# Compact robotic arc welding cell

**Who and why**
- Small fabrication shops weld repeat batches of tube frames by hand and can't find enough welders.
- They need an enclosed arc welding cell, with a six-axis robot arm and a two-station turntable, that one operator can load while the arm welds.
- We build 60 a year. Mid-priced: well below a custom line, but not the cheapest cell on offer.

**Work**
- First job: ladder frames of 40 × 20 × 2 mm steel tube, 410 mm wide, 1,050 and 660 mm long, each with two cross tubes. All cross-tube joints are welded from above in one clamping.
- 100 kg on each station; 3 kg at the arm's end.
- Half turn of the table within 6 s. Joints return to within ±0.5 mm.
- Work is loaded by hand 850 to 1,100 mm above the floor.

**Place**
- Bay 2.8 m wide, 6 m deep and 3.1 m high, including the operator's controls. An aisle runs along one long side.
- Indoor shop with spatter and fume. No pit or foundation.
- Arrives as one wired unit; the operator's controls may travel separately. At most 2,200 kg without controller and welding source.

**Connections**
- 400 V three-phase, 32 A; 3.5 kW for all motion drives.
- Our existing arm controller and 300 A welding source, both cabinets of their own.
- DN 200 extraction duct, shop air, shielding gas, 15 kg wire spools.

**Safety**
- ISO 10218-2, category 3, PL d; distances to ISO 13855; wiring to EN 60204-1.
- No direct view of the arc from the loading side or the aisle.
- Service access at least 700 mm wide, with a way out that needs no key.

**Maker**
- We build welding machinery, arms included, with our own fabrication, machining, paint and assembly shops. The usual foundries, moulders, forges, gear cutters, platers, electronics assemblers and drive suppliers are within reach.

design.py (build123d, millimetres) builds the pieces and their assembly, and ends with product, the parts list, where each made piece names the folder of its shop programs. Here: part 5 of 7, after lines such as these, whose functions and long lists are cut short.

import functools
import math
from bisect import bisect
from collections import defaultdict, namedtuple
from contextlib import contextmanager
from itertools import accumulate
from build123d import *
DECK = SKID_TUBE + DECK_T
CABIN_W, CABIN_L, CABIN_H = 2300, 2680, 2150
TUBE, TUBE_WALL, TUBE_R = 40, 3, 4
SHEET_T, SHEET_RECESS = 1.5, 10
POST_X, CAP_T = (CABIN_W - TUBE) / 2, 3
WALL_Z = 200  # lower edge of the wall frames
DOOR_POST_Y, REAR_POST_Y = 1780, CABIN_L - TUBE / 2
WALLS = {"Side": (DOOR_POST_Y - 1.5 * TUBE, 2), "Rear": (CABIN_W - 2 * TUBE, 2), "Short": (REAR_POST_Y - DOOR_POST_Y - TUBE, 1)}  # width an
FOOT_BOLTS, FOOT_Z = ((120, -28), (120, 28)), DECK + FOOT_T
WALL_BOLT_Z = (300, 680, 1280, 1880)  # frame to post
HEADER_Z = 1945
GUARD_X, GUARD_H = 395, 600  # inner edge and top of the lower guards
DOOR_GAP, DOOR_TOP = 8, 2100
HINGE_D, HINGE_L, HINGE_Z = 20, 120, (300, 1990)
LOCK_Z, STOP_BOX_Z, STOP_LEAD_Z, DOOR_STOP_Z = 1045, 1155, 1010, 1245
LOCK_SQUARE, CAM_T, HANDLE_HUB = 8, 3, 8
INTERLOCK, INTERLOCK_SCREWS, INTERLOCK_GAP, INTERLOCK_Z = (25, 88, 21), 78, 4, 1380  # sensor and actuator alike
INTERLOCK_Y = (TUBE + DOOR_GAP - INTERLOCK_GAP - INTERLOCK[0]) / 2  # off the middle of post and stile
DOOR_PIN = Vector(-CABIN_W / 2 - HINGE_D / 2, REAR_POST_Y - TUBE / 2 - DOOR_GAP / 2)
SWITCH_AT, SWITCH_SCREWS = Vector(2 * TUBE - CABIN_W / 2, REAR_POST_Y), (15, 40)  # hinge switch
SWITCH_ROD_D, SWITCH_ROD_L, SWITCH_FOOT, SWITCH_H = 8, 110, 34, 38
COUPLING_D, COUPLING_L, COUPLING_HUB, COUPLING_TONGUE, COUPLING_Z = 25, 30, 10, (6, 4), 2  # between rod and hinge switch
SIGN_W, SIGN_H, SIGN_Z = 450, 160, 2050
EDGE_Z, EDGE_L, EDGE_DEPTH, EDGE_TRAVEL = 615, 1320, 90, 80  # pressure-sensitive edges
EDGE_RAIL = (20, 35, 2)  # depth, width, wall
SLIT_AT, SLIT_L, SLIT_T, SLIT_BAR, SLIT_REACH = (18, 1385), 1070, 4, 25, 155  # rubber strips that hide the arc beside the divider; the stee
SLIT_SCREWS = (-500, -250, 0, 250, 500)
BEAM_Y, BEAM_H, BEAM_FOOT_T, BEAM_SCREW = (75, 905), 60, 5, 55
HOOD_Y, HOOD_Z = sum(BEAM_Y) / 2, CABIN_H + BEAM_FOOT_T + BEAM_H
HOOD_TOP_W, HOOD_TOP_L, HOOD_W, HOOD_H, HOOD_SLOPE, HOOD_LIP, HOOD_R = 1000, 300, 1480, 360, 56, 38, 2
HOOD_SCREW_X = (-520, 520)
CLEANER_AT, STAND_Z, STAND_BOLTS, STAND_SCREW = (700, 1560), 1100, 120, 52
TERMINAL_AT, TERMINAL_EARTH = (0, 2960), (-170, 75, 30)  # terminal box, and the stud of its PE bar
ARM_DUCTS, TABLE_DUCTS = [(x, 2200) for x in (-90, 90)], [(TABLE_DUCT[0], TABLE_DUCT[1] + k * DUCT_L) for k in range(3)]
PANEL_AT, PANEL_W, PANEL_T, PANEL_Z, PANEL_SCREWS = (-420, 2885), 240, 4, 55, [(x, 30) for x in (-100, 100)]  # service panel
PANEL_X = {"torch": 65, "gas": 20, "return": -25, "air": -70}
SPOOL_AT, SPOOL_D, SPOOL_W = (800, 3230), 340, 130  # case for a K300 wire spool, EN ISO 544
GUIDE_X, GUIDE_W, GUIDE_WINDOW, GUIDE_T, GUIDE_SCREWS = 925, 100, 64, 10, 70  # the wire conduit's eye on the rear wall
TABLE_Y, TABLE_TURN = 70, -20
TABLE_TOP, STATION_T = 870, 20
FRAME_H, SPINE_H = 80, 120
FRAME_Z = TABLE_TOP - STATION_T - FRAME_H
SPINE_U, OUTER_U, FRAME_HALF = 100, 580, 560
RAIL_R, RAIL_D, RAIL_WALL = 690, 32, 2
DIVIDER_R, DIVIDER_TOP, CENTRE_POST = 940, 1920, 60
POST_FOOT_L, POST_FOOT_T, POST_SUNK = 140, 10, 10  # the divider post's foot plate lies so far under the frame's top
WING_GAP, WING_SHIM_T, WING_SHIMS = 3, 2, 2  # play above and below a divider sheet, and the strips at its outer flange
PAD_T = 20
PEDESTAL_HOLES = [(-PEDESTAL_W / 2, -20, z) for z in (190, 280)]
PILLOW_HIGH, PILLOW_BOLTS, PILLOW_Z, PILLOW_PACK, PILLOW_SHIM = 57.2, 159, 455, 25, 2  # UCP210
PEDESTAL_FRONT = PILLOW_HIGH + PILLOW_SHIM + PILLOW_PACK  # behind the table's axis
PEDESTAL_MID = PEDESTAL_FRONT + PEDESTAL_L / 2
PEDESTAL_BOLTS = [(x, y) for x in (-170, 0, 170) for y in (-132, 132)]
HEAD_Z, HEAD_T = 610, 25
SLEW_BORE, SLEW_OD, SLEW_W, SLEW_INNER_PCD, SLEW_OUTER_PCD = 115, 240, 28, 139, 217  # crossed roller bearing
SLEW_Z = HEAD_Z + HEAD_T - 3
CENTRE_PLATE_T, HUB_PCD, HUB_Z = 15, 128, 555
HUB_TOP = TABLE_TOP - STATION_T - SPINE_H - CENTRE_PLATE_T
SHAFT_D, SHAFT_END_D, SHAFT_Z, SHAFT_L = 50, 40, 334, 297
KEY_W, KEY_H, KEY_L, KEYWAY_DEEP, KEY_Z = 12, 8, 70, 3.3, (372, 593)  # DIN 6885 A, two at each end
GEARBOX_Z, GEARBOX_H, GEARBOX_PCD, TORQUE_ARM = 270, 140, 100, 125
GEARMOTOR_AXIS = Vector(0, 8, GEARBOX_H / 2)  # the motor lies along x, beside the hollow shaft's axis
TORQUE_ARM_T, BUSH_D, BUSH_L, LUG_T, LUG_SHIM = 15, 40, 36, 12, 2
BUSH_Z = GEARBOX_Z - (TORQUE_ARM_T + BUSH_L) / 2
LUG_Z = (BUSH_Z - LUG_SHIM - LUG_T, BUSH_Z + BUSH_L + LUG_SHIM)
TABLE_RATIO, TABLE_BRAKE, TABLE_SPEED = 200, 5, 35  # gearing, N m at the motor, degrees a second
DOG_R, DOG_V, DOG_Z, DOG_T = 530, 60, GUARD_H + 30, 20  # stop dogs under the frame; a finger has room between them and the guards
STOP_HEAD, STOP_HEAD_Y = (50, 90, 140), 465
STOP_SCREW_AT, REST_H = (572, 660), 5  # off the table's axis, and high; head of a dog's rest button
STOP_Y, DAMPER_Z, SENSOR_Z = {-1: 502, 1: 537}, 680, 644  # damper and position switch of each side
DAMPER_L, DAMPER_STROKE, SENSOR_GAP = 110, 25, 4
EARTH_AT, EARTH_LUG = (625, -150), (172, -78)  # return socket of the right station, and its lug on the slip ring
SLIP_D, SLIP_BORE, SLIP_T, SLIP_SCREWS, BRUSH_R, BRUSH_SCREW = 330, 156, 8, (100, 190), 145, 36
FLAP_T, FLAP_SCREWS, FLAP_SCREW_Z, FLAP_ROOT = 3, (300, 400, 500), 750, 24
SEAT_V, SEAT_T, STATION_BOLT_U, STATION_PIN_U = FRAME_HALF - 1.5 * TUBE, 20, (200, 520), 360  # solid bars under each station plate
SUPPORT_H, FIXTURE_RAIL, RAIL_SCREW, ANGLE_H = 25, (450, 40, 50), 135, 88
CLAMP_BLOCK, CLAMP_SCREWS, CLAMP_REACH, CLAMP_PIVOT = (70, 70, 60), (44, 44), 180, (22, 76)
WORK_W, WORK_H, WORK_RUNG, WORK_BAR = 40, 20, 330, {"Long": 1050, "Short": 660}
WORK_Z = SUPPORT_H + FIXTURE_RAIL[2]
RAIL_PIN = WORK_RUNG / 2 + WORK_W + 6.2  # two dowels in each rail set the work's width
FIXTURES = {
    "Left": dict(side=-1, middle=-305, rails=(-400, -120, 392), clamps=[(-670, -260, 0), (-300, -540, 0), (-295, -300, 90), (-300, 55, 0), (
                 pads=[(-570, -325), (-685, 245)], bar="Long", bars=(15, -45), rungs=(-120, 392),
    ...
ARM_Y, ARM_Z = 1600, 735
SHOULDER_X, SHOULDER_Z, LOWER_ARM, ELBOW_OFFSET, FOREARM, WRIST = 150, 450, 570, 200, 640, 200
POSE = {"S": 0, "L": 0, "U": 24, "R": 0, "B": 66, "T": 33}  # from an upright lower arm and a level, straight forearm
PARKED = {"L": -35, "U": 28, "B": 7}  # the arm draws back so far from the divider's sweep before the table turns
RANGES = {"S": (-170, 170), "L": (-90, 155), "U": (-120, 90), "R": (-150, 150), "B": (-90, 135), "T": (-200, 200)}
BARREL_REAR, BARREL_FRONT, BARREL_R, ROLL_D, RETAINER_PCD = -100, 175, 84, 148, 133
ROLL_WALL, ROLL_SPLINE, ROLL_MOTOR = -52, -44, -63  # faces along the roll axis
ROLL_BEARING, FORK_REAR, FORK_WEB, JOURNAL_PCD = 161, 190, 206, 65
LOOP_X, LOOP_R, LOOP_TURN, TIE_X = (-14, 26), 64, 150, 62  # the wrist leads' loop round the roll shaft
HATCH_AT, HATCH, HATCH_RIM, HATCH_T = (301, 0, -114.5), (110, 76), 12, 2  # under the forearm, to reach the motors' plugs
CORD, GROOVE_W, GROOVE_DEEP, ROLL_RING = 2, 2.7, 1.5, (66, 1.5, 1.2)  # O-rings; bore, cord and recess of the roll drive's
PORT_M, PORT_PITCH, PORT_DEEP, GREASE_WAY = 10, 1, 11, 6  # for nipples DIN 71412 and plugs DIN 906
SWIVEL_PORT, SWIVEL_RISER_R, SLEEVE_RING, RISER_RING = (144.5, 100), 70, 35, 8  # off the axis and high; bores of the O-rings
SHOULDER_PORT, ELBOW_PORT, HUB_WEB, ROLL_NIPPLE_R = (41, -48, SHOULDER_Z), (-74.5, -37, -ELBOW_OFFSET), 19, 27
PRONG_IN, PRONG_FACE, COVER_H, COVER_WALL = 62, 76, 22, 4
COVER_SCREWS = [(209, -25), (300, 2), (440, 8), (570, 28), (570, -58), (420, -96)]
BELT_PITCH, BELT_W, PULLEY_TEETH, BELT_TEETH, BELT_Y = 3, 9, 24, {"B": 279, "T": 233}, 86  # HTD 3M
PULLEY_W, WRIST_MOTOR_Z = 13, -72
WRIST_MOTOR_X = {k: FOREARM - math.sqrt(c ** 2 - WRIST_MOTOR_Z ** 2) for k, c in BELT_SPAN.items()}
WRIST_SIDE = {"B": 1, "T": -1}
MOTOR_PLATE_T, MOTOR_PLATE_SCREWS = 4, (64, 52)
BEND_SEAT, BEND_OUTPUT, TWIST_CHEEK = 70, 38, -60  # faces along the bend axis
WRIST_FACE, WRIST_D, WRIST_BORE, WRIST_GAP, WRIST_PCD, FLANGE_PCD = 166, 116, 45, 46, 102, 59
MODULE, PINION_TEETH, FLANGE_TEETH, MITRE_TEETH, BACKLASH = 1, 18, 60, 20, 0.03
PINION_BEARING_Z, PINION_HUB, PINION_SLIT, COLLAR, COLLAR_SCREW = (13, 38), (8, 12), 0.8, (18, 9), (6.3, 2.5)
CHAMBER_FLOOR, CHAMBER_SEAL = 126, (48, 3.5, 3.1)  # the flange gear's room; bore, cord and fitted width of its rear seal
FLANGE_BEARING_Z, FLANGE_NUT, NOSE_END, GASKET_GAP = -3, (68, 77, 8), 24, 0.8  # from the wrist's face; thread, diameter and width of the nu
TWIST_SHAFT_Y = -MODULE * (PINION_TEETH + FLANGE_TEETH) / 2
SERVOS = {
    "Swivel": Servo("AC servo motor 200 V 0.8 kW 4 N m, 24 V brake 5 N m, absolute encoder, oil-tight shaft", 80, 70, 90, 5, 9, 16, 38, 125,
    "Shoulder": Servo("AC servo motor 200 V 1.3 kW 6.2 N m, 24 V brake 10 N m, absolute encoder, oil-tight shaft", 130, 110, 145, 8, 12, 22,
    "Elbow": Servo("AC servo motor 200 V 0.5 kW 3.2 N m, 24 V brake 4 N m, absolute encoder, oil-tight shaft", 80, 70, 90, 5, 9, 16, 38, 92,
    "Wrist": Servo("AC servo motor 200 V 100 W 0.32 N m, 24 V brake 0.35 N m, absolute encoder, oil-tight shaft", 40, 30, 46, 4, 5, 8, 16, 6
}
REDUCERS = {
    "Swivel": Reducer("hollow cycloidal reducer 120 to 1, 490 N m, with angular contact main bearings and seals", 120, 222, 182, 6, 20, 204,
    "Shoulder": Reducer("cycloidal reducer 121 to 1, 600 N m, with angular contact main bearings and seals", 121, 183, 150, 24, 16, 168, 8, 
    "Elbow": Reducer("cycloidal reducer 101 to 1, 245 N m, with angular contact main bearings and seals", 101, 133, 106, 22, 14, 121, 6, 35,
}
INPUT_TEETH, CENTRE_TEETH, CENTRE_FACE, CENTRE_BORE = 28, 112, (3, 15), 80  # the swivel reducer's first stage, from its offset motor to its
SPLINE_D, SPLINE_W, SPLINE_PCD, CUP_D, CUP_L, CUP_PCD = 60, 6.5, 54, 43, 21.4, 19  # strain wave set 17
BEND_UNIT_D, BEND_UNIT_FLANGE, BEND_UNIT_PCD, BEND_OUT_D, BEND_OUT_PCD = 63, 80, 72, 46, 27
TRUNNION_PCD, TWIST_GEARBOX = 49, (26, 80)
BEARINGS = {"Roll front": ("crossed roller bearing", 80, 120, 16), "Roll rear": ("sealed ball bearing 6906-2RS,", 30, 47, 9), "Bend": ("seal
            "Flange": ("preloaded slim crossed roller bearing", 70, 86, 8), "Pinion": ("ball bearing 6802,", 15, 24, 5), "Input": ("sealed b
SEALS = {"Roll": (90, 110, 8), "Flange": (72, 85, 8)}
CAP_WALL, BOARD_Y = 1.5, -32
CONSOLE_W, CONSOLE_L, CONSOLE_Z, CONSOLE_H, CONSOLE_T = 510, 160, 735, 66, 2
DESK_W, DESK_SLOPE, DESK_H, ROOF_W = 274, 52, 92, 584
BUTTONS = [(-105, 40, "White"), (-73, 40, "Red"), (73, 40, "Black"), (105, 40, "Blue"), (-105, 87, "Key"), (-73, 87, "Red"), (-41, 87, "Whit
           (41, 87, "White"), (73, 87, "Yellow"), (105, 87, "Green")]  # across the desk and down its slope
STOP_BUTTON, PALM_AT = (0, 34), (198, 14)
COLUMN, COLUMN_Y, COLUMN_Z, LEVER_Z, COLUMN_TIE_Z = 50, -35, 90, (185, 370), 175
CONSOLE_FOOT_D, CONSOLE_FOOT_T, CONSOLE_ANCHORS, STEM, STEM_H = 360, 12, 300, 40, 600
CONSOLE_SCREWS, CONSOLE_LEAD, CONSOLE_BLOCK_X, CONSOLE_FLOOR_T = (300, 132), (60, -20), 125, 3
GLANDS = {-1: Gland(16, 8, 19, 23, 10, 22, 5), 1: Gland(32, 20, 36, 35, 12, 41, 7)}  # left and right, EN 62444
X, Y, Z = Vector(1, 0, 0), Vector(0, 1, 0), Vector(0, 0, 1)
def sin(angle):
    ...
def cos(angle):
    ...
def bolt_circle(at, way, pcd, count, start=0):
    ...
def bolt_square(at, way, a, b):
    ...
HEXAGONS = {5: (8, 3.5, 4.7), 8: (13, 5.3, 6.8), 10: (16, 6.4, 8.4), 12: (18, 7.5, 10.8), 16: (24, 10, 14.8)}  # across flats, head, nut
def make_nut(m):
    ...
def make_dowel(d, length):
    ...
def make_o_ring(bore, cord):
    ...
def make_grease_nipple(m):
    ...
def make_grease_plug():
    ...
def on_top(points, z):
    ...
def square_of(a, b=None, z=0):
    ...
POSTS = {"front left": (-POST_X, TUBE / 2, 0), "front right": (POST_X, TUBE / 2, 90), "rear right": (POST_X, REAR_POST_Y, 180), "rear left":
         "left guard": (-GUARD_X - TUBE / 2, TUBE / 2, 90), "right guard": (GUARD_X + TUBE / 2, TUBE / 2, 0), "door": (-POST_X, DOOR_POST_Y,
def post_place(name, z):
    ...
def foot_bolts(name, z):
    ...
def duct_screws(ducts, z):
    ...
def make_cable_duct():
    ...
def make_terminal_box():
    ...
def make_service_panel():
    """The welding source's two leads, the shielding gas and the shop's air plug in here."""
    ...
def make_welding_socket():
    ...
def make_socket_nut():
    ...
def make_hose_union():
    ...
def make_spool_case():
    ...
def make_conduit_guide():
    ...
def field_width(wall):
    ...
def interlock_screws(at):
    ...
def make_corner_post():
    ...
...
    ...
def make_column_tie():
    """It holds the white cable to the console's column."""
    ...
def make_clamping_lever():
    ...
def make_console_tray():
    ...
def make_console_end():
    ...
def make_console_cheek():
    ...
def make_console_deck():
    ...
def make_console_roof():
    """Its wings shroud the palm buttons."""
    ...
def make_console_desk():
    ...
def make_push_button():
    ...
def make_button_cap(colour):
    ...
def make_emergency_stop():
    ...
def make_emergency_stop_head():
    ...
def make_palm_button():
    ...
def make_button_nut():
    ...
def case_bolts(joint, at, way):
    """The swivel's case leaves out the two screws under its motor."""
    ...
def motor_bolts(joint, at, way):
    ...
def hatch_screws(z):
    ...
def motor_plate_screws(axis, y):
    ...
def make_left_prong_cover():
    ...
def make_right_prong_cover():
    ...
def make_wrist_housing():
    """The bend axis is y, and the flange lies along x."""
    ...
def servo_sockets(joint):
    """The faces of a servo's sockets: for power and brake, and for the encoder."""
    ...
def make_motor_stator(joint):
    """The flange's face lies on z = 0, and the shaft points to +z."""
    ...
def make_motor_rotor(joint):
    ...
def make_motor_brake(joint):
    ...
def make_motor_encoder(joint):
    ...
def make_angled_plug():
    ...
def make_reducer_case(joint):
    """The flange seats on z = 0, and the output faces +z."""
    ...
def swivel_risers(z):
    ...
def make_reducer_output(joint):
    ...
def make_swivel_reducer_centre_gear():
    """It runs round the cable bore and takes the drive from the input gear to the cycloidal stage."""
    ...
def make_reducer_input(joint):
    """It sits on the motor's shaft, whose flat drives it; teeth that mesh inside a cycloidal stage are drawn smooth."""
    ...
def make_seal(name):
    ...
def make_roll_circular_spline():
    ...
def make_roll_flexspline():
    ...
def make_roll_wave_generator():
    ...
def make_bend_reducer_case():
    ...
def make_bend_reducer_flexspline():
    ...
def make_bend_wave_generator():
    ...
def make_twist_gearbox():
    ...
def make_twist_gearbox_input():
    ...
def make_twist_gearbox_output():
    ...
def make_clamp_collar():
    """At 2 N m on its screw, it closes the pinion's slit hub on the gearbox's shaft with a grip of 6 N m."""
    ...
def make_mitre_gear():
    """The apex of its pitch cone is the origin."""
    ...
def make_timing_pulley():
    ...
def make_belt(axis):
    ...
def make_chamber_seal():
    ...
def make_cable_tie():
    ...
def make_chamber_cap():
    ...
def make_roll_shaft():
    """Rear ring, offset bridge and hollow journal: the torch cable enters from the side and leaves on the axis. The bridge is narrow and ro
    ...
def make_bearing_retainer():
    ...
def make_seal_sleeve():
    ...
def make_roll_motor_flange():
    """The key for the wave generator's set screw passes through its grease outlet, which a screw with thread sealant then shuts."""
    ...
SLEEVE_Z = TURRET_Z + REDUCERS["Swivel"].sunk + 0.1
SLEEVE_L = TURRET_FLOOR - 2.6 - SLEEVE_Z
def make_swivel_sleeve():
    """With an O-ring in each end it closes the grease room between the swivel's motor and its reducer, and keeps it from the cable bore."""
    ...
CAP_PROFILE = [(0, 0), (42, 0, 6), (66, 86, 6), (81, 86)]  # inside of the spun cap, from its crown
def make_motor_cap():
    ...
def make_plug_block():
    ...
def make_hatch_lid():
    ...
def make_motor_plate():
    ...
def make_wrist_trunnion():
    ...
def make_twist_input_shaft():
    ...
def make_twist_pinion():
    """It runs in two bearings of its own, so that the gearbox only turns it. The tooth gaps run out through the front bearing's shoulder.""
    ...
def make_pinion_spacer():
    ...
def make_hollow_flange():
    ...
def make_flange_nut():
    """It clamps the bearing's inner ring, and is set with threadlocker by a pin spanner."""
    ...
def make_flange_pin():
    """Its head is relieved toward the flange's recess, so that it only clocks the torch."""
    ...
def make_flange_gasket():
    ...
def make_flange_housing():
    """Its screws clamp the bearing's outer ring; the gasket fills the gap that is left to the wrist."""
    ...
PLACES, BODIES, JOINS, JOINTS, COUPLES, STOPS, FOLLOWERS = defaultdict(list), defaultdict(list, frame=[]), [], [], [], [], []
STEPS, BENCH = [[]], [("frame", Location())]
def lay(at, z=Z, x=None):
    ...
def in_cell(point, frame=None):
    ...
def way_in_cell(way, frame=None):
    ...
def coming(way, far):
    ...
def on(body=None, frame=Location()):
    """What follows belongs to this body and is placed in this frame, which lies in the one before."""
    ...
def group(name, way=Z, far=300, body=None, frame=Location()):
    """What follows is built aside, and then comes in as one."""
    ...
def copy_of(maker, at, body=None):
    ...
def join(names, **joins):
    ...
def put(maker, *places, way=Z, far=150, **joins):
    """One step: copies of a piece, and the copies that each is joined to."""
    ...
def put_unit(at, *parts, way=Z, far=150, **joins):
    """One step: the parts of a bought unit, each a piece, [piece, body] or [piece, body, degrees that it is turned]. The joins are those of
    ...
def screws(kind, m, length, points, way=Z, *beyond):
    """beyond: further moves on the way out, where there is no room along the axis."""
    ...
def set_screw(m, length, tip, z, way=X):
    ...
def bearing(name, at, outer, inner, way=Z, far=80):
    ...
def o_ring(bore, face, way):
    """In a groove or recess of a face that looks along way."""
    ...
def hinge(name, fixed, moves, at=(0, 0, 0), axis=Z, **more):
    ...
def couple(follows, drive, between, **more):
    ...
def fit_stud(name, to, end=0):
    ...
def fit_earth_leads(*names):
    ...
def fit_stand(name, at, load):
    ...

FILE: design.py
def fit_table_drive():
    with group("pedestal"):
        foot = put(make_pedestal_foot, Pos(0, PEDESTAL_MID, DECK))
        column = put(make_pedestal_column, Pos(0, PEDESTAL_MID, DECK + PAD_T), weld=foot)
        put(make_pillow_pack, lay((0, PEDESTAL_FRONT, PILLOW_Z), -Y), way=-Y, weld=column)
        put(make_torque_lug, *[Pos(-TORQUE_ARM, 0, z) for z in LUG_Z], way=-Y, weld=column)
        head = put(make_pedestal_head, Pos(0, 0, HEAD_Z), weld=column)
        put(make_stop_head, lay((0, STOP_HEAD_Y, HEAD_Z + STOP_HEAD[1] / 2), Y), way=Y, weld=head)
        fit_stud("pedestal", column)
        put(make_column_bush, *[lay(Vector(p) + Vector(0, PEDESTAL_MID, DECK + PAD_T), -X) for p in PEDESTAL_HOLES], way=-X, press=column)
    screws("Hex bolt", 16, 50, [(x, PEDESTAL_MID + y, DECK + PAD_T) for x, y in PEDESTAL_BOLTS])
    fit_earth_leads("pedestal")
    with group("table bearing", body="table", frame=Rot(0, 0, TABLE_TURN)):
        put(make_table_hub, Pos(0, 0, HUB_Z))
        put_unit(Pos(0, 0, SLEW_Z), make_table_bearing_inner_ring, [make_table_bearing_outer_ring, "frame", -TABLE_TURN], way=-Z)
        screws("Cap screw", 8, 30, bolt_circle((0, 0, SLEW_Z + 9), Z, SLEW_INNER_PCD, 12), -Z)
    screws("Cap screw", 8, 30, bolt_circle((0, 0, SLEW_Z + SLEW_W - 9), Z, SLEW_OUTER_PCD, 12))
    with group("table drive", [Z * (HUB_Z - SHAFT_Z - SHAFT_L - 5), Vector(-sin(TABLE_TURN), -cos(TABLE_TURN)) * 400], body="table", frame=Rot(0, 0, TABLE_TURN)):
        put(make_table_shaft, Pos(0, 0, SHAFT_Z))
        put_unit(Pos(0, 0, PILLOW_Z), make_pillow_block_insert, [make_pillow_block, "frame", -TABLE_TURN], far=220)
        set_screw(8, 6, SHAFT_D / 2, PILLOW_Z + 26, -X)
        for way in (X, -X):
            put(make_shaft_key, *[lay(way * (SHAFT_END_D / 2 - 5) + Z * z, way) for z in KEY_Z], way=way)
        output, _, rotor = put_unit(Pos(0, 0, GEARBOX_Z), make_gearmotor_hollow_shaft, [make_gearmotor, "frame", -TABLE_TURN], [make_gearmotor_rotor, "table rotor", -TABLE_TURN], way=-Z)
        screws("Cap screw", 12, 30, [(0, 0, SHAFT_Z - 10)], -Z)
    put(make_pillow_shim, lay((0, PILLOW_HIGH, PILLOW_Z), Y), way=-X, far=300)
    screws("Hex bolt", 16, 45, [(s * PILLOW_BOLTS / 2, PILLOW_HIGH - 21, PILLOW_Z) for s in (-1, 1)], -Y)
    with on("table"):
        put(make_shaft_washer, Pos(0, 0, SHAFT_Z + SHAFT_L + 1))
        screws("Cap screw", 12, 30, [(0, 0, SHAFT_Z + SHAFT_L + 7)])
    with group("torque arm", -Y):
        put(make_torque_bush, Pos(-TORQUE_ARM, 0, BUSH_Z), press=put(make_torque_arm, Pos(0, 0, GEARBOX_Z - TORQUE_ARM_T)))
    screws("Hex bolt", 10, 30, bolt_circle((0, 0, GEARBOX_Z - TORQUE_ARM_T), Z, GEARBOX_PCD, 4, 45), -Z)
    put(make_lug_shim, *[Pos(-TORQUE_ARM, 0, z) for z in (BUSH_Z - LUG_SHIM, BUSH_Z + BUSH_L)], way=-Y)
    screws("Hex bolt", 12, 80, [(-TORQUE_ARM, 0, LUG_Z[1] + LUG_T)])
    put((make_nut, 12), lay((-TORQUE_ARM, 0, LUG_Z[0]), -Z), way=-Z, far=30)
    put(make_earth_brush, Pos(0, BRUSH_R, HEAD_Z + HEAD_T))
    screws("Cap screw", 8, 25, [(s * BRUSH_SCREW, BRUSH_R, HEAD_Z + HEAD_T + 10) for s in (-1, 1)])
    hinge("table", "frame", "table", range=[-90 - TABLE_TURN, 90 - TABLE_TURN], after=PARKED)
    hinge("table rotor", "frame", "table rotor", GEARMOTOR_AXIS + Vector(115, 0, GEARBOX_Z), X)
    couple("table rotor", "table", [rotor, output], ratio=TABLE_RATIO, unit=True)


def fit_table_stops():
    """A damper slows the dog, the drive presses its button on to the stop screw, and the brake keeps it there. The switch stays clear of the dog."""
    for k, side in enumerate((-1, 1), 1):
        way, damper = X * side, f"damper {k}"
        with group(f"stop screw {k}", far=60, frame=lay((0, *STOP_SCREW_AT), way)):
            screw = put(make_stop_screw, Pos(0, 0, DOG_V - REST_H - HEXAGONS[16][1]))
            put((make_nut, 16), Pos(0, 0, STOP_HEAD[0] / 2), way=-Z, far=60)
        put(make_position_switch, lay((0, STOP_Y[side], SENSOR_Z), way), way=way)
        parts = put_unit(lay((0, STOP_Y[side], DAMPER_Z), way), make_damper_body, [make_damper_plunger, damper], way=way)
        JOINTS.append({"name": damper, "type": "slide", "on": "frame", "moves": damper, "at": in_cell((0, STOP_Y[side], DAMPER_Z)), "axis": way_in_cell(-way), "range": [0, DAMPER_STROKE]})
        FOLLOWERS.append({"joint": damper, "between": [parts[1], f"Stop dog-{k}"], "toward": -1})
        STOPS.extend({"joint": damper, "at": end, "between": parts} for end in (0, DAMPER_STROKE))
        STOPS.append({"joint": "table", "at": 90 * side - TABLE_TURN, "between": [f"Rest button-{k}", *screw]})


def fit_fixture(station):
    f, (length, _, high) = FIXTURES[station], FIXTURE_RAIL
    earth = (f["side"] * EARTH_AT[0], EARTH_AT[1])
    with on(frame=Pos(0, 0, TABLE_TOP)):
        with group(f"{station.lower()} station"):
            put((make_station_plate, station), Pos(0, 0, -STATION_T))
            supports = [(f["middle"] + s * RAIL_SCREW, v) for v in f["rails"] for s in (-1, 1)]
            put(make_rail_support, *[Pos(*p) for p in supports])
            rails = put(make_fixture_rail, *[lay((f["middle"] - length / 2, v, SUPPORT_H + high / 2), X, Z) for v in f["rails"]])
            put(make_work_rest, *[Pos(p) for p in work_rests(f, 0)])
            screws("Cap screw", 8, 80, on_top(supports + work_rests(f, 0), WORK_Z - 10))
            for rail, v in zip(rails, f["rails"]):
                put((make_dowel, 12, 32), *[Pos(f["middle"] + s * RAIL_PIN, v, WORK_Z - 18) for s in (-1, 1)], press=[rail])
            put(make_stop_angle, *[turned_to(*at) * Pos(30, 0) for at in f["angles"]])
            screws("Hex bolt", 8, 20, [p for at in f["angles"] for p in angle_screws(turned_to(*at, 5))])
            put(make_copper_pad, *[Pos(*p) for p in f["pads"]])
            put((make_nut, 10), *[Pos(p) for p in on_top(f["pads"], 44)])
            screws("Hex bolt", 10, 120, on_top(f["pads"], 102))
            put(make_earth_socket, Pos(*earth, -STATION_T), way=-Z, far=60)
            put((make_nut, 12), Pos(*earth))
        screws("Hex bolt", 12, 40, on_seats(f, STATION_BOLT_U, 0))
        z, long = WORK_Z + WORK_H / 2, WORK_BAR[f["bar"]]
        for v in f["rungs"]:
            put((make_work_tube, "Cross", WORK_RUNG), lay((f["middle"] - WORK_RUNG / 2, v, z), X, Z), rests=[rails[f["rails"].index(v)]])
        for s, v in zip((-1, 1), f["bars"]):
            put((make_work_tube, f["bar"], long), lay((f["middle"] + s * (WORK_RUNG + WORK_W) / 2, v - long / 2, z), Y, Z), rests=rails)
        put(make_clamp_block, *[turned_to(*at) for at in f["clamps"]])
        for at in f["clamps"]:
            with on(frame=turned_to(*at, CLAMP_BLOCK[2])):
                lever = f"clamp {len(PLACES['Toggle clamp base']) + 1}"
                parts = put_unit(Location(), make_toggle_clamp_base, [make_toggle_clamp_lever, lever], [make_toggle_clamp_grip, lever])
                screws("Cap screw", 6, 80, square_of(*CLAMP_SCREWS, 5))
                hinge(lever, "table", lever, (CLAMP_PIVOT[0], 0, CLAMP_PIVOT[1]), -Y, range=[0, 60], holds_by=parts[:2])


def fit_table():
    halves, z = (Rot(0, 0, 0), Rot(0, 0, 180)), FRAME_Z + FRAME_H / 2
    put(make_slip_ring, Pos(0, 0, HUB_TOP - SLIP_T), way=[Z * 20, Y * -1200])
    with group("table frame", [Z * 10, Y * -1200]):
        plate = put(make_table_centre_plate, Pos(0, 0, HUB_TOP))
        spines = put(make_table_spine, *[half * lay((SPINE_U, -FRAME_HALF, DIVIDER_Z - SPINE_H / 2), Y, Z) for half in halves], weld=plate)
        put(make_table_tie, *[lay((TUBE / 2 - SPINE_U, s * (FRAME_HALF - TUBE / 2), z), X, Z) for s in (-1, 1)], weld=spines)
        tie = put(make_table_tie, lay((TUBE / 2 - SPINE_U, 0, z - POST_SUNK - POST_FOOT_T), X, Z), weld=spines)
        foot = put(make_divider_foot, Pos(0, 0, DIVIDER_Z - POST_SUNK - POST_FOOT_T), weld=spines + tie)
        rail = []
        for half, spine, side in zip(halves[::-1], spines[::-1], (-1, 1)):
            beams = put(make_table_cross_beam, *[half * lay((SPINE_U + TUBE / 2, s * (FRAME_HALF - TUBE / 2), z), X, Z) for s in (-1, 1)], weld=[spine])
            outer = put(make_table_outer_beam, half * lay((OUTER_U, FRAME_HALF - TUBE, z), -Y, Z), weld=beams)
            for beam, s in zip(beams, (-1, 1)):
                ledge = put(make_station_seat, half * lay((SPINE_U + TUBE / 2, s * SEAT_V, DIVIDER_Z - SEAT_T / 2), X, Z), weld=[spine, beam, *outer])
                put((make_dowel, 12, 32), half * Pos(STATION_PIN_U, s * SEAT_V, DIVIDER_Z - 18), press=ledge)
            dog = put(make_stop_dog, lay((side * DOG_R, (side - 1) * DOG_T / 2 - DOG_V, DOG_Z), Y * -side, X * side), way=-Z, far=250, weld=outer)
            put(make_rest_button, lay((side * STOP_SCREW_AT[0], -DOG_V, STOP_SCREW_AT[1]), Y), way=Y, press=dog)
            rail = put(make_table_rail, half * turned_to(0, 0, -90, FRAME_Z - RAIL_D / 2), way=-Z, far=250, weld=beams + outer + rail)
        put(make_divider_post, Pos(0, 0, DIVIDER_Z - POST_SUNK), weld=foot)
    screws("Cap screw", 16, 40, bolt_circle((0, 0, HUB_TOP + CENTRE_PLATE_T), Z, HUB_PCD, 4, 45), Z, Z * 140, Y * -120)
    screws("Cap screw", 8, 25, square_of(*SLIP_SCREWS, HUB_TOP + CENTRE_PLATE_T), Z, Z * 140, Y * -120)
    lugs = [(side * EARTH_LUG[0], EARTH_LUG[1]) for side in (1, -1)]
    put(make_cable_lug, *[turned_to(*at, angle, HUB_TOP) for at, angle in zip(lugs, (0, 180))])
    screws("Hex bolt", 12, 25, on_top(lugs, HUB_TOP + 4))
    put((make_nut, 12), *[lay(p, -Z) for p in on_top(lugs, HUB_TOP - SLIP_T)], way=-Z, far=30)
    for station in FIXTURES:
        fit_fixture(station)
    for half, name, apron in zip(halves, ("inner", "outer"), (make_outer_flap, make_inner_flap)):
        with on(frame=half):
            near, far = CENTRE_POST / 2 + TUBE, DIVIDER_R - TUBE
            with group(f"{name} wing", Y, 700):
                inner = put(make_divider_inner_stile, Pos(0, near - TUBE / 2, DIVIDER_Z))
                rails = put(make_divider_rail, *[lay((0, near, z), Y) for z in (DIVIDER_Z + TUBE / 2, DIVIDER_TOP - TUBE / 2)], way=X, weld=inner)
                outer = put(make_divider_outer_stile, Pos(0, far + TUBE / 2, DIVIDER_Z), way=X, weld=rails)
                for stile, y in ((inner, near - TUBE / 2), (outer, far + TUBE / 2)):
                    put(make_post_cap, Pos(0, y, DIVIDER_TOP - CAP_T), weld=stile)
            middle, flange = (DIVIDER_Z + DIVIDER_TOP) / 2, near + WING_SHEET_W
            put(make_divider_sheet, lay((15, (near + flange) / 2, middle), -X, Y), way=[X * 40, Y * 1000])
            screws("Button screw", 6, 50, [(0, near + SHEET_T, DIVIDER_Z + z) for z in WING_SCREWS], Y, X * -50)
            for k in range(WING_SHIMS):
                put(make_divider_shim, lay((0, far - k * WING_SHIM_T, middle), -Y), way=[X * 40, Y * 200])
            screws("Button screw", 6, 16, [(0, flange - SHEET_T, DIVIDER_Z + z) for z in WING_SCREWS], -Y)
            with on(frame=lay((SPINE_U - TUBE / 2, 0, FLAP_SCREW_Z), -X, -Y)):
                under_rail = [Y * -45, X * 500]
                put(apron, way=[Z * 20, *under_rail])
                put(make_flap_strip, Pos(0, 0, FLAP_T), way=[Z * 20, *under_rail])
                screws("Button screw", 6, 16, [(v, 0, FLAP_T + 4) for v in FLAP_SCREWS], Z, *under_rail)


def fit_post(name, maker=make_corner_post, top=CABIN_H, **joins):
    tube = put(maker, post_place(name, FOOT_Z), way=-Y if POSTS[name][1] < TUBE else -X, **joins)
    put(make_post_foot if name in ("door", "middle") else make_corner_foot, post_place(name, DECK), way=-Z, weld=tube)
    return tube + put(make_post_cap, post_place(name, top - CAP_T), weld=tube)


def bolt_down(*posts):
    screws("Hex bolt", 10, 16, [p for name in posts for p in foot_bolts(name, FOOT_Z)])


def infill_place(x, z, out):
    return lay((x, out * (TUBE / 2 - SHEET_RECESS) + SHEET_T * (out < 0), z), -Y, X)

def fit_wall(name, wall, frame, out):
    """A welded frame along x between two posts; out is the side of y that faces the shop."""
    (width, fields), step = WALLS[wall], field_width(wall) + TUBE
    with on(frame=frame):
        with group(name, Y * out):
            first = put(make_wall_stile, Pos(TUBE / 2, 0, WALL_Z))
            rails = put((make_wall_rail, wall), lay((TUBE, 0, WALL_Z + TUBE / 2), X, -Z), lay((TUBE, 0, CABIN_H - 1.5 * TUBE), X, Z), way=Y, weld=first)
            top = put((make_wall_rail, wall), lay((TUBE, 0, CABIN_H - TUBE / 2), X, Z), weld=first + rails[1:])
            middle = put(make_wall_mullion, Pos(TUBE / 2 + step, 0, WALL_Z + TUBE), way=Y, weld=rails) if fields > 1 else []
            uprights = first + middle + put(make_wall_stile, Pos(width - TUBE / 2, 0, WALL_Z), way=Y, weld=rails + top)
            for k in range(fields):
                put((make_wall_sheet, wall), infill_place(TUBE + k * step, WALL_Z + TUBE, out), way=Y, weld=rails + uprights[k:k + 2])  # stitch welds
            fit_stud(name, rails[:1])
            if wall == "Side":
                with on(frame=lay((SLIT_AT[0], -out * TUBE / 2, SLIT_AT[1]), X, Y * -out)):
                    put(make_slit_bar, Pos(0, 0, -SLIT_T), way=X, weld=first)
                    put(make_slit_seal)
                    put(make_slit_strip, Pos(0, 0, SLIT_T))
                    screws("Button screw", 6, 16, [(SLIT_BAR / 2, y, 2 * SLIT_T) for y in SLIT_SCREWS])
        for x, way in ((TUBE, X), (width - TUBE, -X)):
            screws("Button screw", 6, 50, [(x, 0, z) for z in WALL_BOLT_Z], way, Y * -60 * out)
    fit_earth_leads(name)


def fit_field(rail, stile, panel, x0, z0, z1, stiles, posts):
    """Two rails between posts in the front wall, with short stiles and a sheet."""
    rails = put(rail, *[lay((x0, 0, z), X) for z in (z0 + TUBE / 2, z1 - TUBE / 2)], way=-Y, weld=posts)
    short = put(stile, *[Pos(x, 0, z0 + TUBE) for x in stiles], way=-Y, weld=rails)
    put(panel, infill_place(x0 + TUBE * (min(stiles) < x0 + TUBE), z0 + TUBE, -1), way=-Y, weld=rails + short)
    return rails


def fit_door():
    x, y0, y1 = -POST_X, DOOR_POST_Y + TUBE / 2 + DOOR_GAP, REAR_POST_Y - TUBE / 2 - DOOR_GAP
    with group("door", -X, body="door"):
        stile = put(make_door_hinge_stile, Pos(x, y1 - TUBE / 2, WALL_Z))
        rails = put(make_door_rail, *[lay((x, y0 + TUBE, z), Y) for z in (WALL_Z + TUBE / 2, DOOR_TOP - TUBE / 2)], way=X, weld=stile)
        free = put(make_door_lock_stile, Pos(x, y0 + TUBE / 2, WALL_Z), way=X, weld=rails)
        put(make_door_sheet, turned_to(x, y0, 90) * infill_place(TUBE, WALL_Z + TUBE, 1), way=X, weld=rails + stile + free)
        fit_stud("door", rails[:1])
    for z in HINGE_Z:
        socket = join(put_unit(Pos(DOOR_PIN + Z * z), make_hinge_pin_half, [make_hinge_socket_half, "door"], way=-X, weld=["Corner post-3"])[1:], weld=stile)
    with on("door"):
        put(make_switch_rod, Pos(DOOR_PIN + Z * (HINGE_Z[1] + HINGE_L / 2)), weld=socket)
    hinge("door", "frame", "door", DOOR_PIN + Z * HINGE_Z[0], -Z, range=[0, 180], after={"lock": 90}, holds_by="hand")
    STOPS.append({"joint": "door", "at": 0, "between": [*free, "Door stop-1"]})
    return lay((-CABIN_W / 2, y0 + TUBE / 2, LOCK_Z), -X, Z)


def fit_front():
    inside = CABIN_W / 2 - TUBE
    with group("front frame", far=800):
        left = fit_post("front left")
        with on(frame=Pos(0, TUBE / 2)):
            header = fit_field(make_header_rail, make_header_stile, make_header_sheet, -inside, HEADER_Z, CABIN_H, [TUBE / 2 - inside, inside - TUBE / 2], left[:1])
        right = fit_post("front right", weld=header)
        for name, corner, x0, side in (("left guard", left, -inside, -1), ("right guard", right, GUARD_X + TUBE, 1)):
            with on(frame=Pos(0, TUBE / 2)):
                rails = fit_field(make_guard_rail, make_guard_stile, make_guard_sheet, x0, WALL_Z, GUARD_H, [side * (inside - TUBE / 2)], corner[:1])
            fit_post(name, make_guard_leg, GUARD_H, weld=rails)
        fit_stud("front frame", ["Guard rail-1"])
    bolt_down("front left", "front right", "left guard", "right guard")
    fit_earth_leads("front frame")
    put(make_sign, lay((0, 0, SIGN_Z), -Y), way=-Y, glue=header)


def fit_cabin():
    inside = CABIN_W / 2 - TUBE
    with group("door frame"):
        post = fit_post("door", make_door_post)[:1]
        lintel = put(make_door_lintel, lay((-POST_X, DOOR_POST_Y + TUBE / 2, CABIN_H - TUBE / 2), Y), way=X, weld=post)
        fit_post("rear left", weld=lintel)
        fit_stud("door frame", post)
        fit_stud("door", ["Corner foot-5"], 1)
        put(make_door_stop, lay((-inside, DOOR_POST_Y + TUBE / 2, DOOR_STOP_Z), X), way=X, weld=post)
        lock = fit_door()
    for name, maker in (("middle", make_middle_post), ("rear right", make_corner_post)):
        with group(f"{name} post"):
            fit_post(name, maker)
    bolt_down("door", "rear left", "middle", "rear right")
    fit_earth_leads("door frame", "door")
    fit_wall("left wall", "Side", turned_to(-POST_X, TUBE, 90), 1)
    fit_wall("right wall", "Side", turned_to(POST_X, TUBE, 90), -1)
    fit_wall("short wall", "Short", turned_to(POST_X, DOOR_POST_Y + TUBE / 2, 90), -1)
    fit_wall("rear wall", "Rear", Pos(-inside, REAR_POST_Y), 1)
    with on("door", lock):
        parts = put_unit(Location(), make_lock_housing, [make_lock_plug, "lock"])
        screws("Button screw", 4, 10, [(x, 0, 6) for x in (-22, 22)], Z, Y * 40)
        with on("lock"):
            back = -TUBE - CAM_T - 0.5
            put(make_lock_cam, turned_to(0, 0, 180, back), way=-Z)
            put(make_escape_handle, lay((0, 0, back), -Z, -X), way=-Z)
            screws("Button screw", 5, 8, [(0, 0, back - HANDLE_HUB)], -Z)
        hinge("lock", "door", "lock", range=[0, 90], holds_by=parts)
    for maker, body, y in ((make_interlock_switch, "frame", INTERLOCK_Y), (make_interlock_magnet, "door", TUBE + DOOR_GAP - INTERLOCK_Y)):
        with on(body, Pos(-inside, DOOR_POST_Y + y, INTERLOCK_Z)):
            put(maker, way=X)
            screws("Cap screw", 4, 25, interlock_screws(X * INTERLOCK[2]), X)
    with on(frame=lay((-CABIN_W / 2, DOOR_POST_Y, STOP_BOX_Z), -X, Z)):
        put_unit(Location(), make_stop_box, make_stop_box_lid, make_stop_box_button)
        screws("Cap screw", 5, 12, [(x, 0, 6) for x in (-50, -14)])
    with on(frame=Pos(0, 0, CABIN_H)):
        with on("door", Pos(DOOR_PIN + Z * COUPLING_Z)):
            coupling = [copy_of(make_coupling_hub, Location()), copy_of(make_coupling_disc, Location()), copy_of(make_coupling_hub, lay(Z * COUPLING_L, -Z, Y))]
            STEPS[-1].append({"put": coupling, **coming(Z, 40)})
        switch = [copy_of(make_hinge_switch, Pos(SWITCH_AT)), copy_of(make_hinge_switch_shaft, lay(DOOR_PIN, Z, Y), "door")]
        STEPS[-1].append({"put": switch, **coming(Z, 80)})
        screws("Button screw", 6, 50, [SWITCH_AT + Vector(x, 0, 42) for x in SWITCH_SCREWS])
        with on("door", Pos(DOOR_PIN + Z * COUPLING_Z)):
            set_screw(4, 6, SWITCH_ROD_D / 2 - 0.5, COUPLING_L - COUPLING_HUB / 2, -Y)
            set_screw(4, 6, SWITCH_ROD_D / 2, COUPLING_HUB / 2, -X)
        put(make_conduit_guide, lay((GUIDE_X, CABIN_L + GUIDE_T, 0), -Y), way=Y)
        screws("Button screw", 6, 16, [(GUIDE_X + s * GUIDE_SCREWS / 2, CABIN_L + GUIDE_T, -TUBE / 2) for s in (-1, 1)], Y)
    for side in (-1, 1):
        with on(frame=turned_to(side * inside, TUBE / 2, 90 + 90 * side)):
            rail = put(make_edge_rail, Pos(0, 0, EDGE_Z), way=Y * side)
            screws("Button screw", 6, 8, [(EDGE_RAIL[2], 0, z) for z in WALL_BOLT_Z[1:]], X)
            put(make_safety_edge, Pos(0, 0, EDGE_Z), way=X, far=30, snap=rail)


def fit_hood():
    z = HOOD_Z - BEAM_H / 2
    for name, y in zip(("front beam", "rear beam"), BEAM_Y):
        with group(name):
            beam = put(make_hood_beam, lay((CAP_T - CABIN_W / 2, y, z), X, Z))
            for way in (X, -X):
                put(make_beam_cap, lay(way * (CABIN_W / 2 - CAP_T) + Vector(0, y, z), way, Z), way=way, weld=beam)
            put(make_beam_foot, *[Pos(s * POST_X, y, CABIN_H) for s in (-1, 1)], way=-Z, weld=beam)
        screws("Cap screw", 6, 20, [(i * POST_X, y + j * BEAM_SCREW, CABIN_H + BEAM_FOOT_T) for i in (-1, 1) for j in (-1, 1)])
    with group("hood", frame=Pos(0, HOOD_Y, HOOD_Z + HOOD_H)):
        hood = put(make_hood, Rot(0, 0, 90))
        for turn in (0, 180):
            put(make_hood_end, Rot(0, 0, turn) * lay((HOOD_TOP_W / 2 - 4, 0, 0), Vector(HOOD_FALL.Z, 0, -HOOD_FALL.X), Y), way=-Z, far=400, weld=hood)
        put(make_duct_spigot, Pos(0, 0, SHEET_T), weld=hood)
    screws("Cap screw", 6, 20, [(x, y, HOOD_Z + SHEET_T) for x in HOOD_SCREW_X for y in BEAM_Y])


def fit_outlets(sockets, unions):
    """Welding sockets and hose unions in a panel that lies on z = 0."""
    put(make_welding_socket, *[Pos(p) for p in on_top(sockets, PANEL_T)])
    put(make_socket_nut, *[lay(p, -Z, Y) for p in on_top(sockets, 0)], way=-Z, far=40)
    put(make_hose_union, *[Pos(p) for p in on_top(unions, PANEL_T)])
    put((make_nut, 12), *[lay(p, -Z) for p in on_top(unions, 0)], way=-Z, far=40)


def fit_ducts(ducts):
    for at in ducts:
        put(make_cable_duct, Pos(*at, DECK + 40))
    screws("Button screw", 6, 8, duct_screws(ducts, DECK + SHEET_T))


def fit_services():
    fit_stand("cleaner stand", CLEANER_AT, make_torch_cleaner)
    fit_stand("spool stand", SPOOL_AT, make_spool_case)
    put(make_terminal_box, Pos(*TERMINAL_AT, DECK))
    screws("Button screw", 6, 16, bolt_square((*TERMINAL_AT, DECK + 4), Z, 440, 90))
    fit_earth_leads("terminal box")
    with on(frame=Pos(*PANEL_AT, DECK)):
        with group("service panel", -X, frame=lay((0, 0, PANEL_Z), Y, -Z)):
            put(make_service_panel)
            fit_outlets(*[[(0, -PANEL_X[name]) for name in names] for names in (("torch", "return"), ("gas", "air"))])
        screws("Button screw", 6, 16, on_top(PANEL_SCREWS, PANEL_T))
    fit_ducts(ARM_DUCTS)


def fit_button(at, *parts, way=Z):
    with on(frame=at):
        put_unit(Location(), *parts, way=way, far=60)
        put(make_button_nut, lay((0, 0, -CONSOLE_T), -Z), way=-Z, far=100)


DESK = turned_to(0, DESK_SCREWS[0][1], -90, CONSOLE_TOP)


def on_desk(x, down):
    return DESK * Pos(14, 0, -CONSOLE_T) * Rot(0, DESK_SLOPE, 0) * Pos(down, x, 2 * CONSOLE_T)


def fit_console():
    t, under = CONSOLE_T, CONSOLE_Z - CONSOLE_FLOOR_T
    with on(frame=Pos(1, COLUMN_Y)):
        put(make_console_stem, Pos(0, 0, CONSOLE_FOOT_T), weld=put(make_console_foot))
    with group("console column", far=600):
        column = put(make_console_column, Pos(0, COLUMN_Y, COLUMN_Z))
        put(make_console_floor, Pos(0, 0, under), weld=column)
        for side, gland in GLANDS.items():
            put((make_cable_gland, gland), lay((side * CONSOLE_LEAD[0], CONSOLE_LEAD[1], under), -Z), way=-Z, far=40)
            put((make_gland_nut, gland), Pos(side * CONSOLE_LEAD[0], CONSOLE_LEAD[1], CONSOLE_Z), far=40)
        put(make_plug_block, *[turned_to(side * CONSOLE_BLOCK_X, 0, 90, CONSOLE_Z) for side in (-1, 1)])
        screws("Button screw", 4, 10, square_of(2 * CONSOLE_BLOCK_X, 80, under), -Z)
    put(make_clamping_lever, *[lay((1 - STEM / 2, COLUMN_Y, z), -X, Z) for z in LEVER_Z], way=-X)
    with group("console", frame=Pos(0, 0, CONSOLE_Z)):
        tray, walls = put(make_console_tray, Rot(0, 0, 90)), []
        put((make_nut, 5), *[Pos(p) for p in square_of(*CONSOLE_SCREWS, t)], far=30, weld=tray)
        for side in (-1, 1):
            end = put(make_console_end, lay((side * (CONSOLE_W - t) / 2 - t / 2, 0, 0), X), way=X * side, weld=tray)
            deck_plate = put(make_console_deck, lay((0, 0, CONSOLE_H - t * (side > 0)), Z * side, X * side), weld=tray + end)
            walls += end + put(make_console_cheek, lay((side * (DESK_W - t) / 2 - t / 2, 0, 0), X), weld=tray + deck_plate)
        put(make_console_roof, Pos(0, 0, CONSOLE_TOP - t), weld=tray + walls)
        for side in (-1, 1):
            fit_button(Pos(side * PALM_AT[0], PALM_AT[1], CONSOLE_H), make_palm_button, way=[Z * 42, Y * -150])
        with group("desk", Vector(0, -sin(DESK_SLOPE), cos(DESK_SLOPE))):
            put(make_console_desk, DESK)
            fit_button(on_desk(*STOP_BUTTON), make_emergency_stop, make_emergency_stop_head)
            for x, down, colour in BUTTONS:
                fit_button(on_desk(x, down), make_push_button, (make_button_cap, colour))
        screws("Button screw", 4, 10, on_top(DESK_SCREWS, CONSOLE_TOP + t))
    screws("Button screw", 5, 12, square_of(*CONSOLE_SCREWS, under), -Z)
    STEPS[-1].append({"put": join([copy_of(make_column_tie, Pos(0, COLUMN_Y, COLUMN_TIE_Z))], tie=column), "in_place": "tied"})


# Each axis of the arm: the link before, the link it turns, its place in the link before and its direction.
AXES = {"S": ("frame", "turret", (0, 0, 0), Z), "L": ("turret", "lower arm", (SHOULDER_X, 0, SHOULDER_Z), Y), "U": ("lower arm", "elbow", (0, 0, LOWER_ARM), Y),
        "R": ("elbow", "forearm", (0, 0, 0), X), "B": ("forearm", "wrist", (FOREARM, 0, 0), Y), "T": ("wrist", "flange", (0, 0, 0), X)}
LINKS = {"frame": turned_to(0, ARM_Y, -90, ARM_Z)}
for name, (before, link, place, direction) in AXES.items():
    LINKS[link] = LINKS[before] * Pos(place) * Rot(*direction * POSE[name]) * Pos(0, 0, ELBOW_OFFSET * (name == "U"))


def link(body):
    return on(body, BENCH[-1][1].inverse() * LINKS[body])


def arm_axis(name, at):
    before, moves, _, direction = AXES[name]
    with link(moves):
        hinge(name, before, moves, at, direction, range=[end - POSE[name] for end in RANGES[name]])


def put_servo(joint, rotor, way=-Z):
    hinge(rotor, BENCH[-1][0], rotor)
    return put_unit(Location(), (make_motor_stator, joint), [(make_motor_rotor, joint), rotor], (make_motor_brake, joint), (make_motor_encoder, joint), way=way)


def fit_main_drive(joint, axis, seat_at, motor_at, output_body, sense):
    """A cycloidal reducer and its servo, both on the link that is being built."""
    g, m, rotor, centre = REDUCERS[joint], SERVOS[joint], f"{axis} rotor", f"{axis} centre gear"
    with on(frame=seat_at):
        with group(f"{axis} reducer", far=150):
            first_stage = [[make_swivel_reducer_centre_gear, centre, 180 / CENTRE_TEETH]] if g.offset else []
            case, output, *wheel = put_unit(Location(), (make_reducer_case, joint), [(make_reducer_output, joint), output_body, sense * POSE[axis]], *first_stage)
            with on(output_body):
                for bore, face in [(RISER_RING, p) for p in swivel_risers(g.high)] if g.offset else [(m.shaft + 18, Z * g.high)]:
                    o_ring(bore, face, Z)
            if not g.offset:
                o_ring(g.pilot + 1, (0, 0, 0), -Z)
        screws("Cap screw", g.screw, 5 * round((g.flange + 1.8 * g.screw) / 5), case_bolts(joint, (0, 0, g.flange), Z))
    if g.offset:
        with group("swivel sleeve", far=260, frame=Pos(g.offset, 0, SLEEVE_Z)):
            put(make_swivel_sleeve)
            for z, way in ((-0.1, -Z), (SLEEVE_L + 0.1, Z)):
                o_ring(SLEEVE_RING, Z * z, way)
    with on(frame=motor_at):
        with group(f"{axis} motor", -Z, 260):
            put_servo(joint, rotor)
            if not g.offset:
                o_ring(m.pilot + 1, (0, 0, 0), Z)
            with on(rotor):
                gear = put((make_reducer_input, joint))
                set_screw(5, 6, m.shaft * 7 / 16, 14)
        screws("Cap screw", m.screw, 5 * round((m.flange + 1.8 * m.screw) / 5), motor_bolts(joint, (0, 0, -m.flange), Z), -Z)
    driven = output if AXES[axis][1] == output_body else case
    if g.offset:
        spur = -CENTRE_TEETH / INPUT_TEETH
        with on(frame=seat_at):
            hinge(centre, BENCH[-1][0], centre)
        couple(centre, axis, [*wheel, driven], ratio=sense * g.ratio / spur, unit=True)
        couple(rotor, centre, gear + wheel, ratio=spur)
    else:
        couple(rotor, axis, [*gear, driven], ratio=sense * g.ratio, unit=True)


def fit_nipple(at, out, m=PORT_M):
    put((make_grease_nipple, m), lay(at, out), way=out, far=20)


def fit_grease_plug(at, out):
    put(make_grease_plug, lay(at, out), way=out, far=50)


def plug_places(motor):
    """Both plugs of a wrist motor, in the frame of its link; their leads leave along x."""
    if motor == "R":
        return [lay((ROLL_MOTOR + p.Z, -p.X, 0), -Y, X) for p in servo_sockets("Wrist")]
    return [lay((WRIST_MOTOR_X[motor], WRIST_SIDE[motor] * (PRONG_FACE + p.Z), WRIST_MOTOR_Z - p.X), -Z, -X) for p in servo_sockets("Wrist")]


def fit_plugs(motor, parts):
    for at, socket in zip(plug_places(motor), (parts[0], parts[-1])):
        with on(frame=at):
            put(make_angled_plug, far=30, press=[socket])


def fit_pulley(z):
    pulley = put(make_timing_pulley, Pos(0, 0, z), far=30)
    set_screw(4, 6, 3.5, z)
    return pulley


def fit_belt_drive(axis, driven):
    side, x, rotor = WRIST_SIDE[axis], WRIST_MOTOR_X[axis], f"{axis} rotor"
    with group(f"{axis} motor", far=160, frame=lay((x, side * PRONG_FACE, WRIST_MOTOR_Z), Y * side, -X)):
        put(make_motor_plate)
        with on(frame=Rot(0, 0, -90 * side)):  # its sockets face the hatch
            parts = put_servo("Wrist", rotor)
            screws("Cap screw", 4, 8, motor_bolts("Wrist", (0, 0, -SERVOS["Wrist"].flange), Z), -Z)
            with on(rotor):
                pulley = fit_pulley(BELT_Y - PRONG_FACE)
    belt = copy_of((make_belt, axis), lay((x, side * BELT_Y, WRIST_MOTOR_Z), Y, Vector(FOREARM - x, 0, -WRIST_MOTOR_Z)))
    STEPS[-1].append({"put": [belt], "in_place": "wound"})  # walked over the flanges while the motor is slack in its slots
    screws("Cap screw", 4, 10, motor_plate_screws(axis, PRONG_FACE + MOTOR_PLATE_T), Y * side)
    couple(rotor, f"{axis} input", pulley + driven, belt=belt)
    fit_plugs(axis, parts)
    put(make_left_prong_cover if side > 0 else make_right_prong_cover, lay((0, side * PRONG_FACE, 0), Y * side, X), way=Y * side)
    screws("Cap screw", 4, 20, [(x, side * (PRONG_FACE + 13), z) for x, z in COVER_SCREWS], Y * side)


def fit_wrist():
    """The wrist between the prongs, with the bend reducer in the left one and the flange's drive through the right one."""
    with link("wrist"):
        housing = put(make_wrist_housing, way=X, far=200)
    with on(frame=lay((FOREARM, BEND_SEAT, 0), Y, X)):
        parts = put_unit(Location(), make_bend_reducer_case, [make_bend_reducer_flexspline, "wrist", POSE["B"]], [make_bend_wave_generator, "B input"], far=80)
        screws("Cap screw", 3, 12, bolt_circle((0, 0, 5), Z, BEND_UNIT_PCD, 8, 22.5))
        hinge("B input", "forearm", "B input")
        couple("B input", "B", parts[:0:-1], ratio=-80, unit=True)
        with on("B input"):
            bend_pulley = fit_pulley(BELT_Y - BEND_SEAT)
    with link("wrist"):
        screws("Cap screw", 5, 16, bolt_circle((0, 29, 0), Y, BEND_OUT_PCD, 6), -Y)
        put(make_chamber_cap, lay((0, -WRIST_GAP / 2, 0), -Y), way=-Y, far=80, press=housing)
        with on(frame=lay((0, TWIST_SHAFT_Y, 0), X)):
            with group("twist gear train", far=200):
                _, shaft, output = put_unit(Location(), make_twist_gearbox, [make_twist_gearbox_input, "T bevel"], [make_twist_gearbox_output, "T pinion"])
                with on("T bevel", Rot(0, 0, 180 / MITRE_TEETH)):
                    second = put(make_mitre_gear, way=-Z, far=40)
                    set_screw(3, 4, 3.5, 14)
                with on("T pinion", Pos(0, 0, TWIST_GEARBOX[1] + 2)):
                    with group("twist pinion", far=40):
                        pinion, (rear, front) = put(make_twist_pinion, clamp=[output]), PINION_BEARING_Z
                        join(bearing("Pinion", Pos(0, 0, front), "wrist", "T pinion", -Z)[1:], press=pinion)
                        put(make_pinion_spacer, Pos(0, 0, rear + BEARINGS["Pinion"][3]), way=-Z, far=50)
                        join(bearing("Pinion", Pos(0, 0, rear), "wrist", "T pinion", -Z)[1:], press=pinion)
                        put(make_clamp_collar, way=-Z, far=20, clamp=pinion)
                    screws("Cap screw", 3, 8, [(*COLLAR_SCREW, COLLAR[1] / 2)], Y)
            hinge("T bevel", "wrist", "T bevel", (0, 0, TWIST_GEARBOX[0]))
            hinge("T pinion", "wrist", "T pinion", (0, 0, TWIST_GEARBOX[1]))
        screws("Set screw", 5, 6, [(55, TWIST_SHAFT_Y - 17.5, 0)], -Y)
        with on(frame=lay((WRIST_FACE, 0, 0), X)):
            put(make_flange_gasket, Pos(0, 0, (GASKET_GAP - 1) / 2), far=30)
            with group("flange unit", far=80):
                nose = put(make_flange_housing)
                put((make_seal, "Flange"), Pos(0, 0, NOSE_END - SEALS["Flange"][2]), far=30, press=nose)
                with link("flange"), group("flange", -Z, 60, frame=lay((WRIST_FACE, 0, 0), X)):
                    flange = put(make_hollow_flange)
                    join(bearing("Flange", Pos(0, 0, FLANGE_BEARING_Z), "wrist", "flange", -Z)[1:], press=flange)
                    put(make_flange_nut, Pos(0, 0, FLANGE_BEARING_Z - FLANGE_NUT[2]), way=-Z, far=50)
                    put(make_chamber_seal, Pos(0, 0, CHAMBER_FLOOR - WRIST_FACE + CHAMBER_SEAL[2] / 2), way=-Z, far=20)
                    put(make_flange_pin, Pos(-FLANGE_PCD / 2, 0, WRIST - WRIST_FACE), far=20, press=flange)
            screws("Cap screw", 5, 25, bolt_circle((0, 0, NOSE_END - 9), Z, WRIST_PCD, 6, 30))
        with on(frame=lay((0, TWIST_CHEEK, 0), -Y)):
            with group("trunnion", far=60):
                trunnion = put(make_wrist_trunnion)
                join(bearing("Bend", Pos(0, 0, 6), "forearm", "wrist", -Z)[1:], press=trunnion)
                for z, way in ((-1, -Z), (13, Z)):
                    join(bearing("Input", Pos(0, 0, z), "wrist", "T input", way)[:1], press=trunnion)
                with on("T input"):
                    put(make_twist_input_shaft)
                    with on(frame=Pos(0, 0, TWIST_CHEEK - TWIST_SHAFT_Y)):
                        first = put(make_mitre_gear, way=-Z, far=40)
                        set_screw(3, 4, 3.5, 14)
                    twist_pulley = fit_pulley(BELT_Y + TWIST_CHEEK)
            screws("Cap screw", 4, 20, bolt_circle((0, 0, 13), Z, TRUNNION_PCD, 4, 45))
            hinge("T input", "wrist", "T input")
    couple("T pinion", "T", pinion + flange, ratio=-FLANGE_TEETH / PINION_TEETH)
    couple("T bevel", "T pinion", [shaft, output], ratio=15, unit=True)
    couple("T input", "T bevel", first + second, ratio=-1)
    fit_belt_drive("B", bend_pulley)
    fit_belt_drive("T", twist_pulley)
    with on(frame=lay(HATCH_AT, -Z)):
        put(make_hatch_lid, far=40)
        screws("Button screw", 4, 10, hatch_screws(HATCH_T))

def fit_roll_drive():
    with on(frame=lay((0, 0, 0), X)):
        with group("roll shaft", far=260, body="forearm"):
            shaft = put(make_roll_shaft)
            join(bearing("Roll rear", Pos(0, 0, -18), "elbow", "forearm", -Z)[1:], press=shaft)
            with on("elbow"):  # the front bearing's outer ring pushes it into its seat
                put((make_seal, "Roll"), lay(Z * ROLL_BEARING, -Z), far=60, press=["Elbow housing-1"])
            join(bearing("Roll front", Pos(0, 0, ROLL_BEARING), "elbow", "forearm")[1:], press=shaft)
            put(make_seal_sleeve, Pos(0, 0, FORK_REAR - 13), far=40)
        tie = join([copy_of(make_cable_tie, Pos(0, 0, TIE_X), "forearm")], tie=shaft)
        STEPS[-1].append({"put": tie, "in_place": "tied"})  # through the barrel's window
        with group("retainer", far=60):
            put((make_seal, "Roll"), Pos(0, 0, BARREL_FRONT + 4), far=30, press=put(make_bearing_retainer, Pos(0, 0, BARREL_FRONT)))
        screws("Cap screw", 5, 16, bolt_circle((0, 0, BARREL_FRONT + 6), Z, RETAINER_PCD, 8, 22.5))
    with on(frame=lay((ROLL_SPLINE, 0, 0), -X, -Y)):
        with on("forearm"):
            cup = put(make_roll_flexspline)
            screws("Cap screw", 4, 10, bolt_circle((0, 0, 3.6 - CUP_L), Z, CUP_PCD, 6))
        put(make_roll_circular_spline)
        screws("Cap screw", 3, 12, bolt_circle((0, 0, SPLINE_W), Z, SPLINE_PCD, 12))
    with on(frame=lay((ROLL_MOTOR, 0, 0), X, -Y)):
        with group("R motor", -Z, 120):
            parts = put_servo("Wrist", "R rotor")
            o_ring(SERVOS["Wrist"].pilot + 1, (0, 0, 0), Z)
            with group("roll motor flange", far=60):
                put(make_roll_motor_flange)
                fit_nipple(-X * ROLL_NIPPLE_R, -Z, 6)
                put((make_o_ring, *ROLL_RING[:2]), Pos(0, 0, ROLL_WALL - ROLL_MOTOR + ROLL_RING[1] / 2), far=20)
            screws("Cap screw", 4, 12, motor_bolts("Wrist", (0, 0, -SERVOS["Wrist"].flange), Z), -Z)
            with on("R rotor", lay((0, 0, ROLL_SPLINE - ROLL_MOTOR), -Z, X)):
                couple("R rotor", "R", put(make_roll_wave_generator, way=-Z, far=40) + cup, ratio=-80, unit=True)
                set_screw(3, 5, 3.5, 11.5)
            set_screw(4, 6, 41, 7.5)
        screws("Cap screw", 5, 20, bolt_circle((0, 0, 0), Z, 80, 4, 45), -Z)
    fit_plugs("R", parts)
    put(make_motor_cap, lay((BARREL_REAR - CAP_PROFILE[-1][1], 0, 0), X), way=-X)
    screws("Button screw", 4, 10, bolt_circle((BARREL_REAR - CAP_WALL, 0, 0), X, 151, 4, 45), -X)
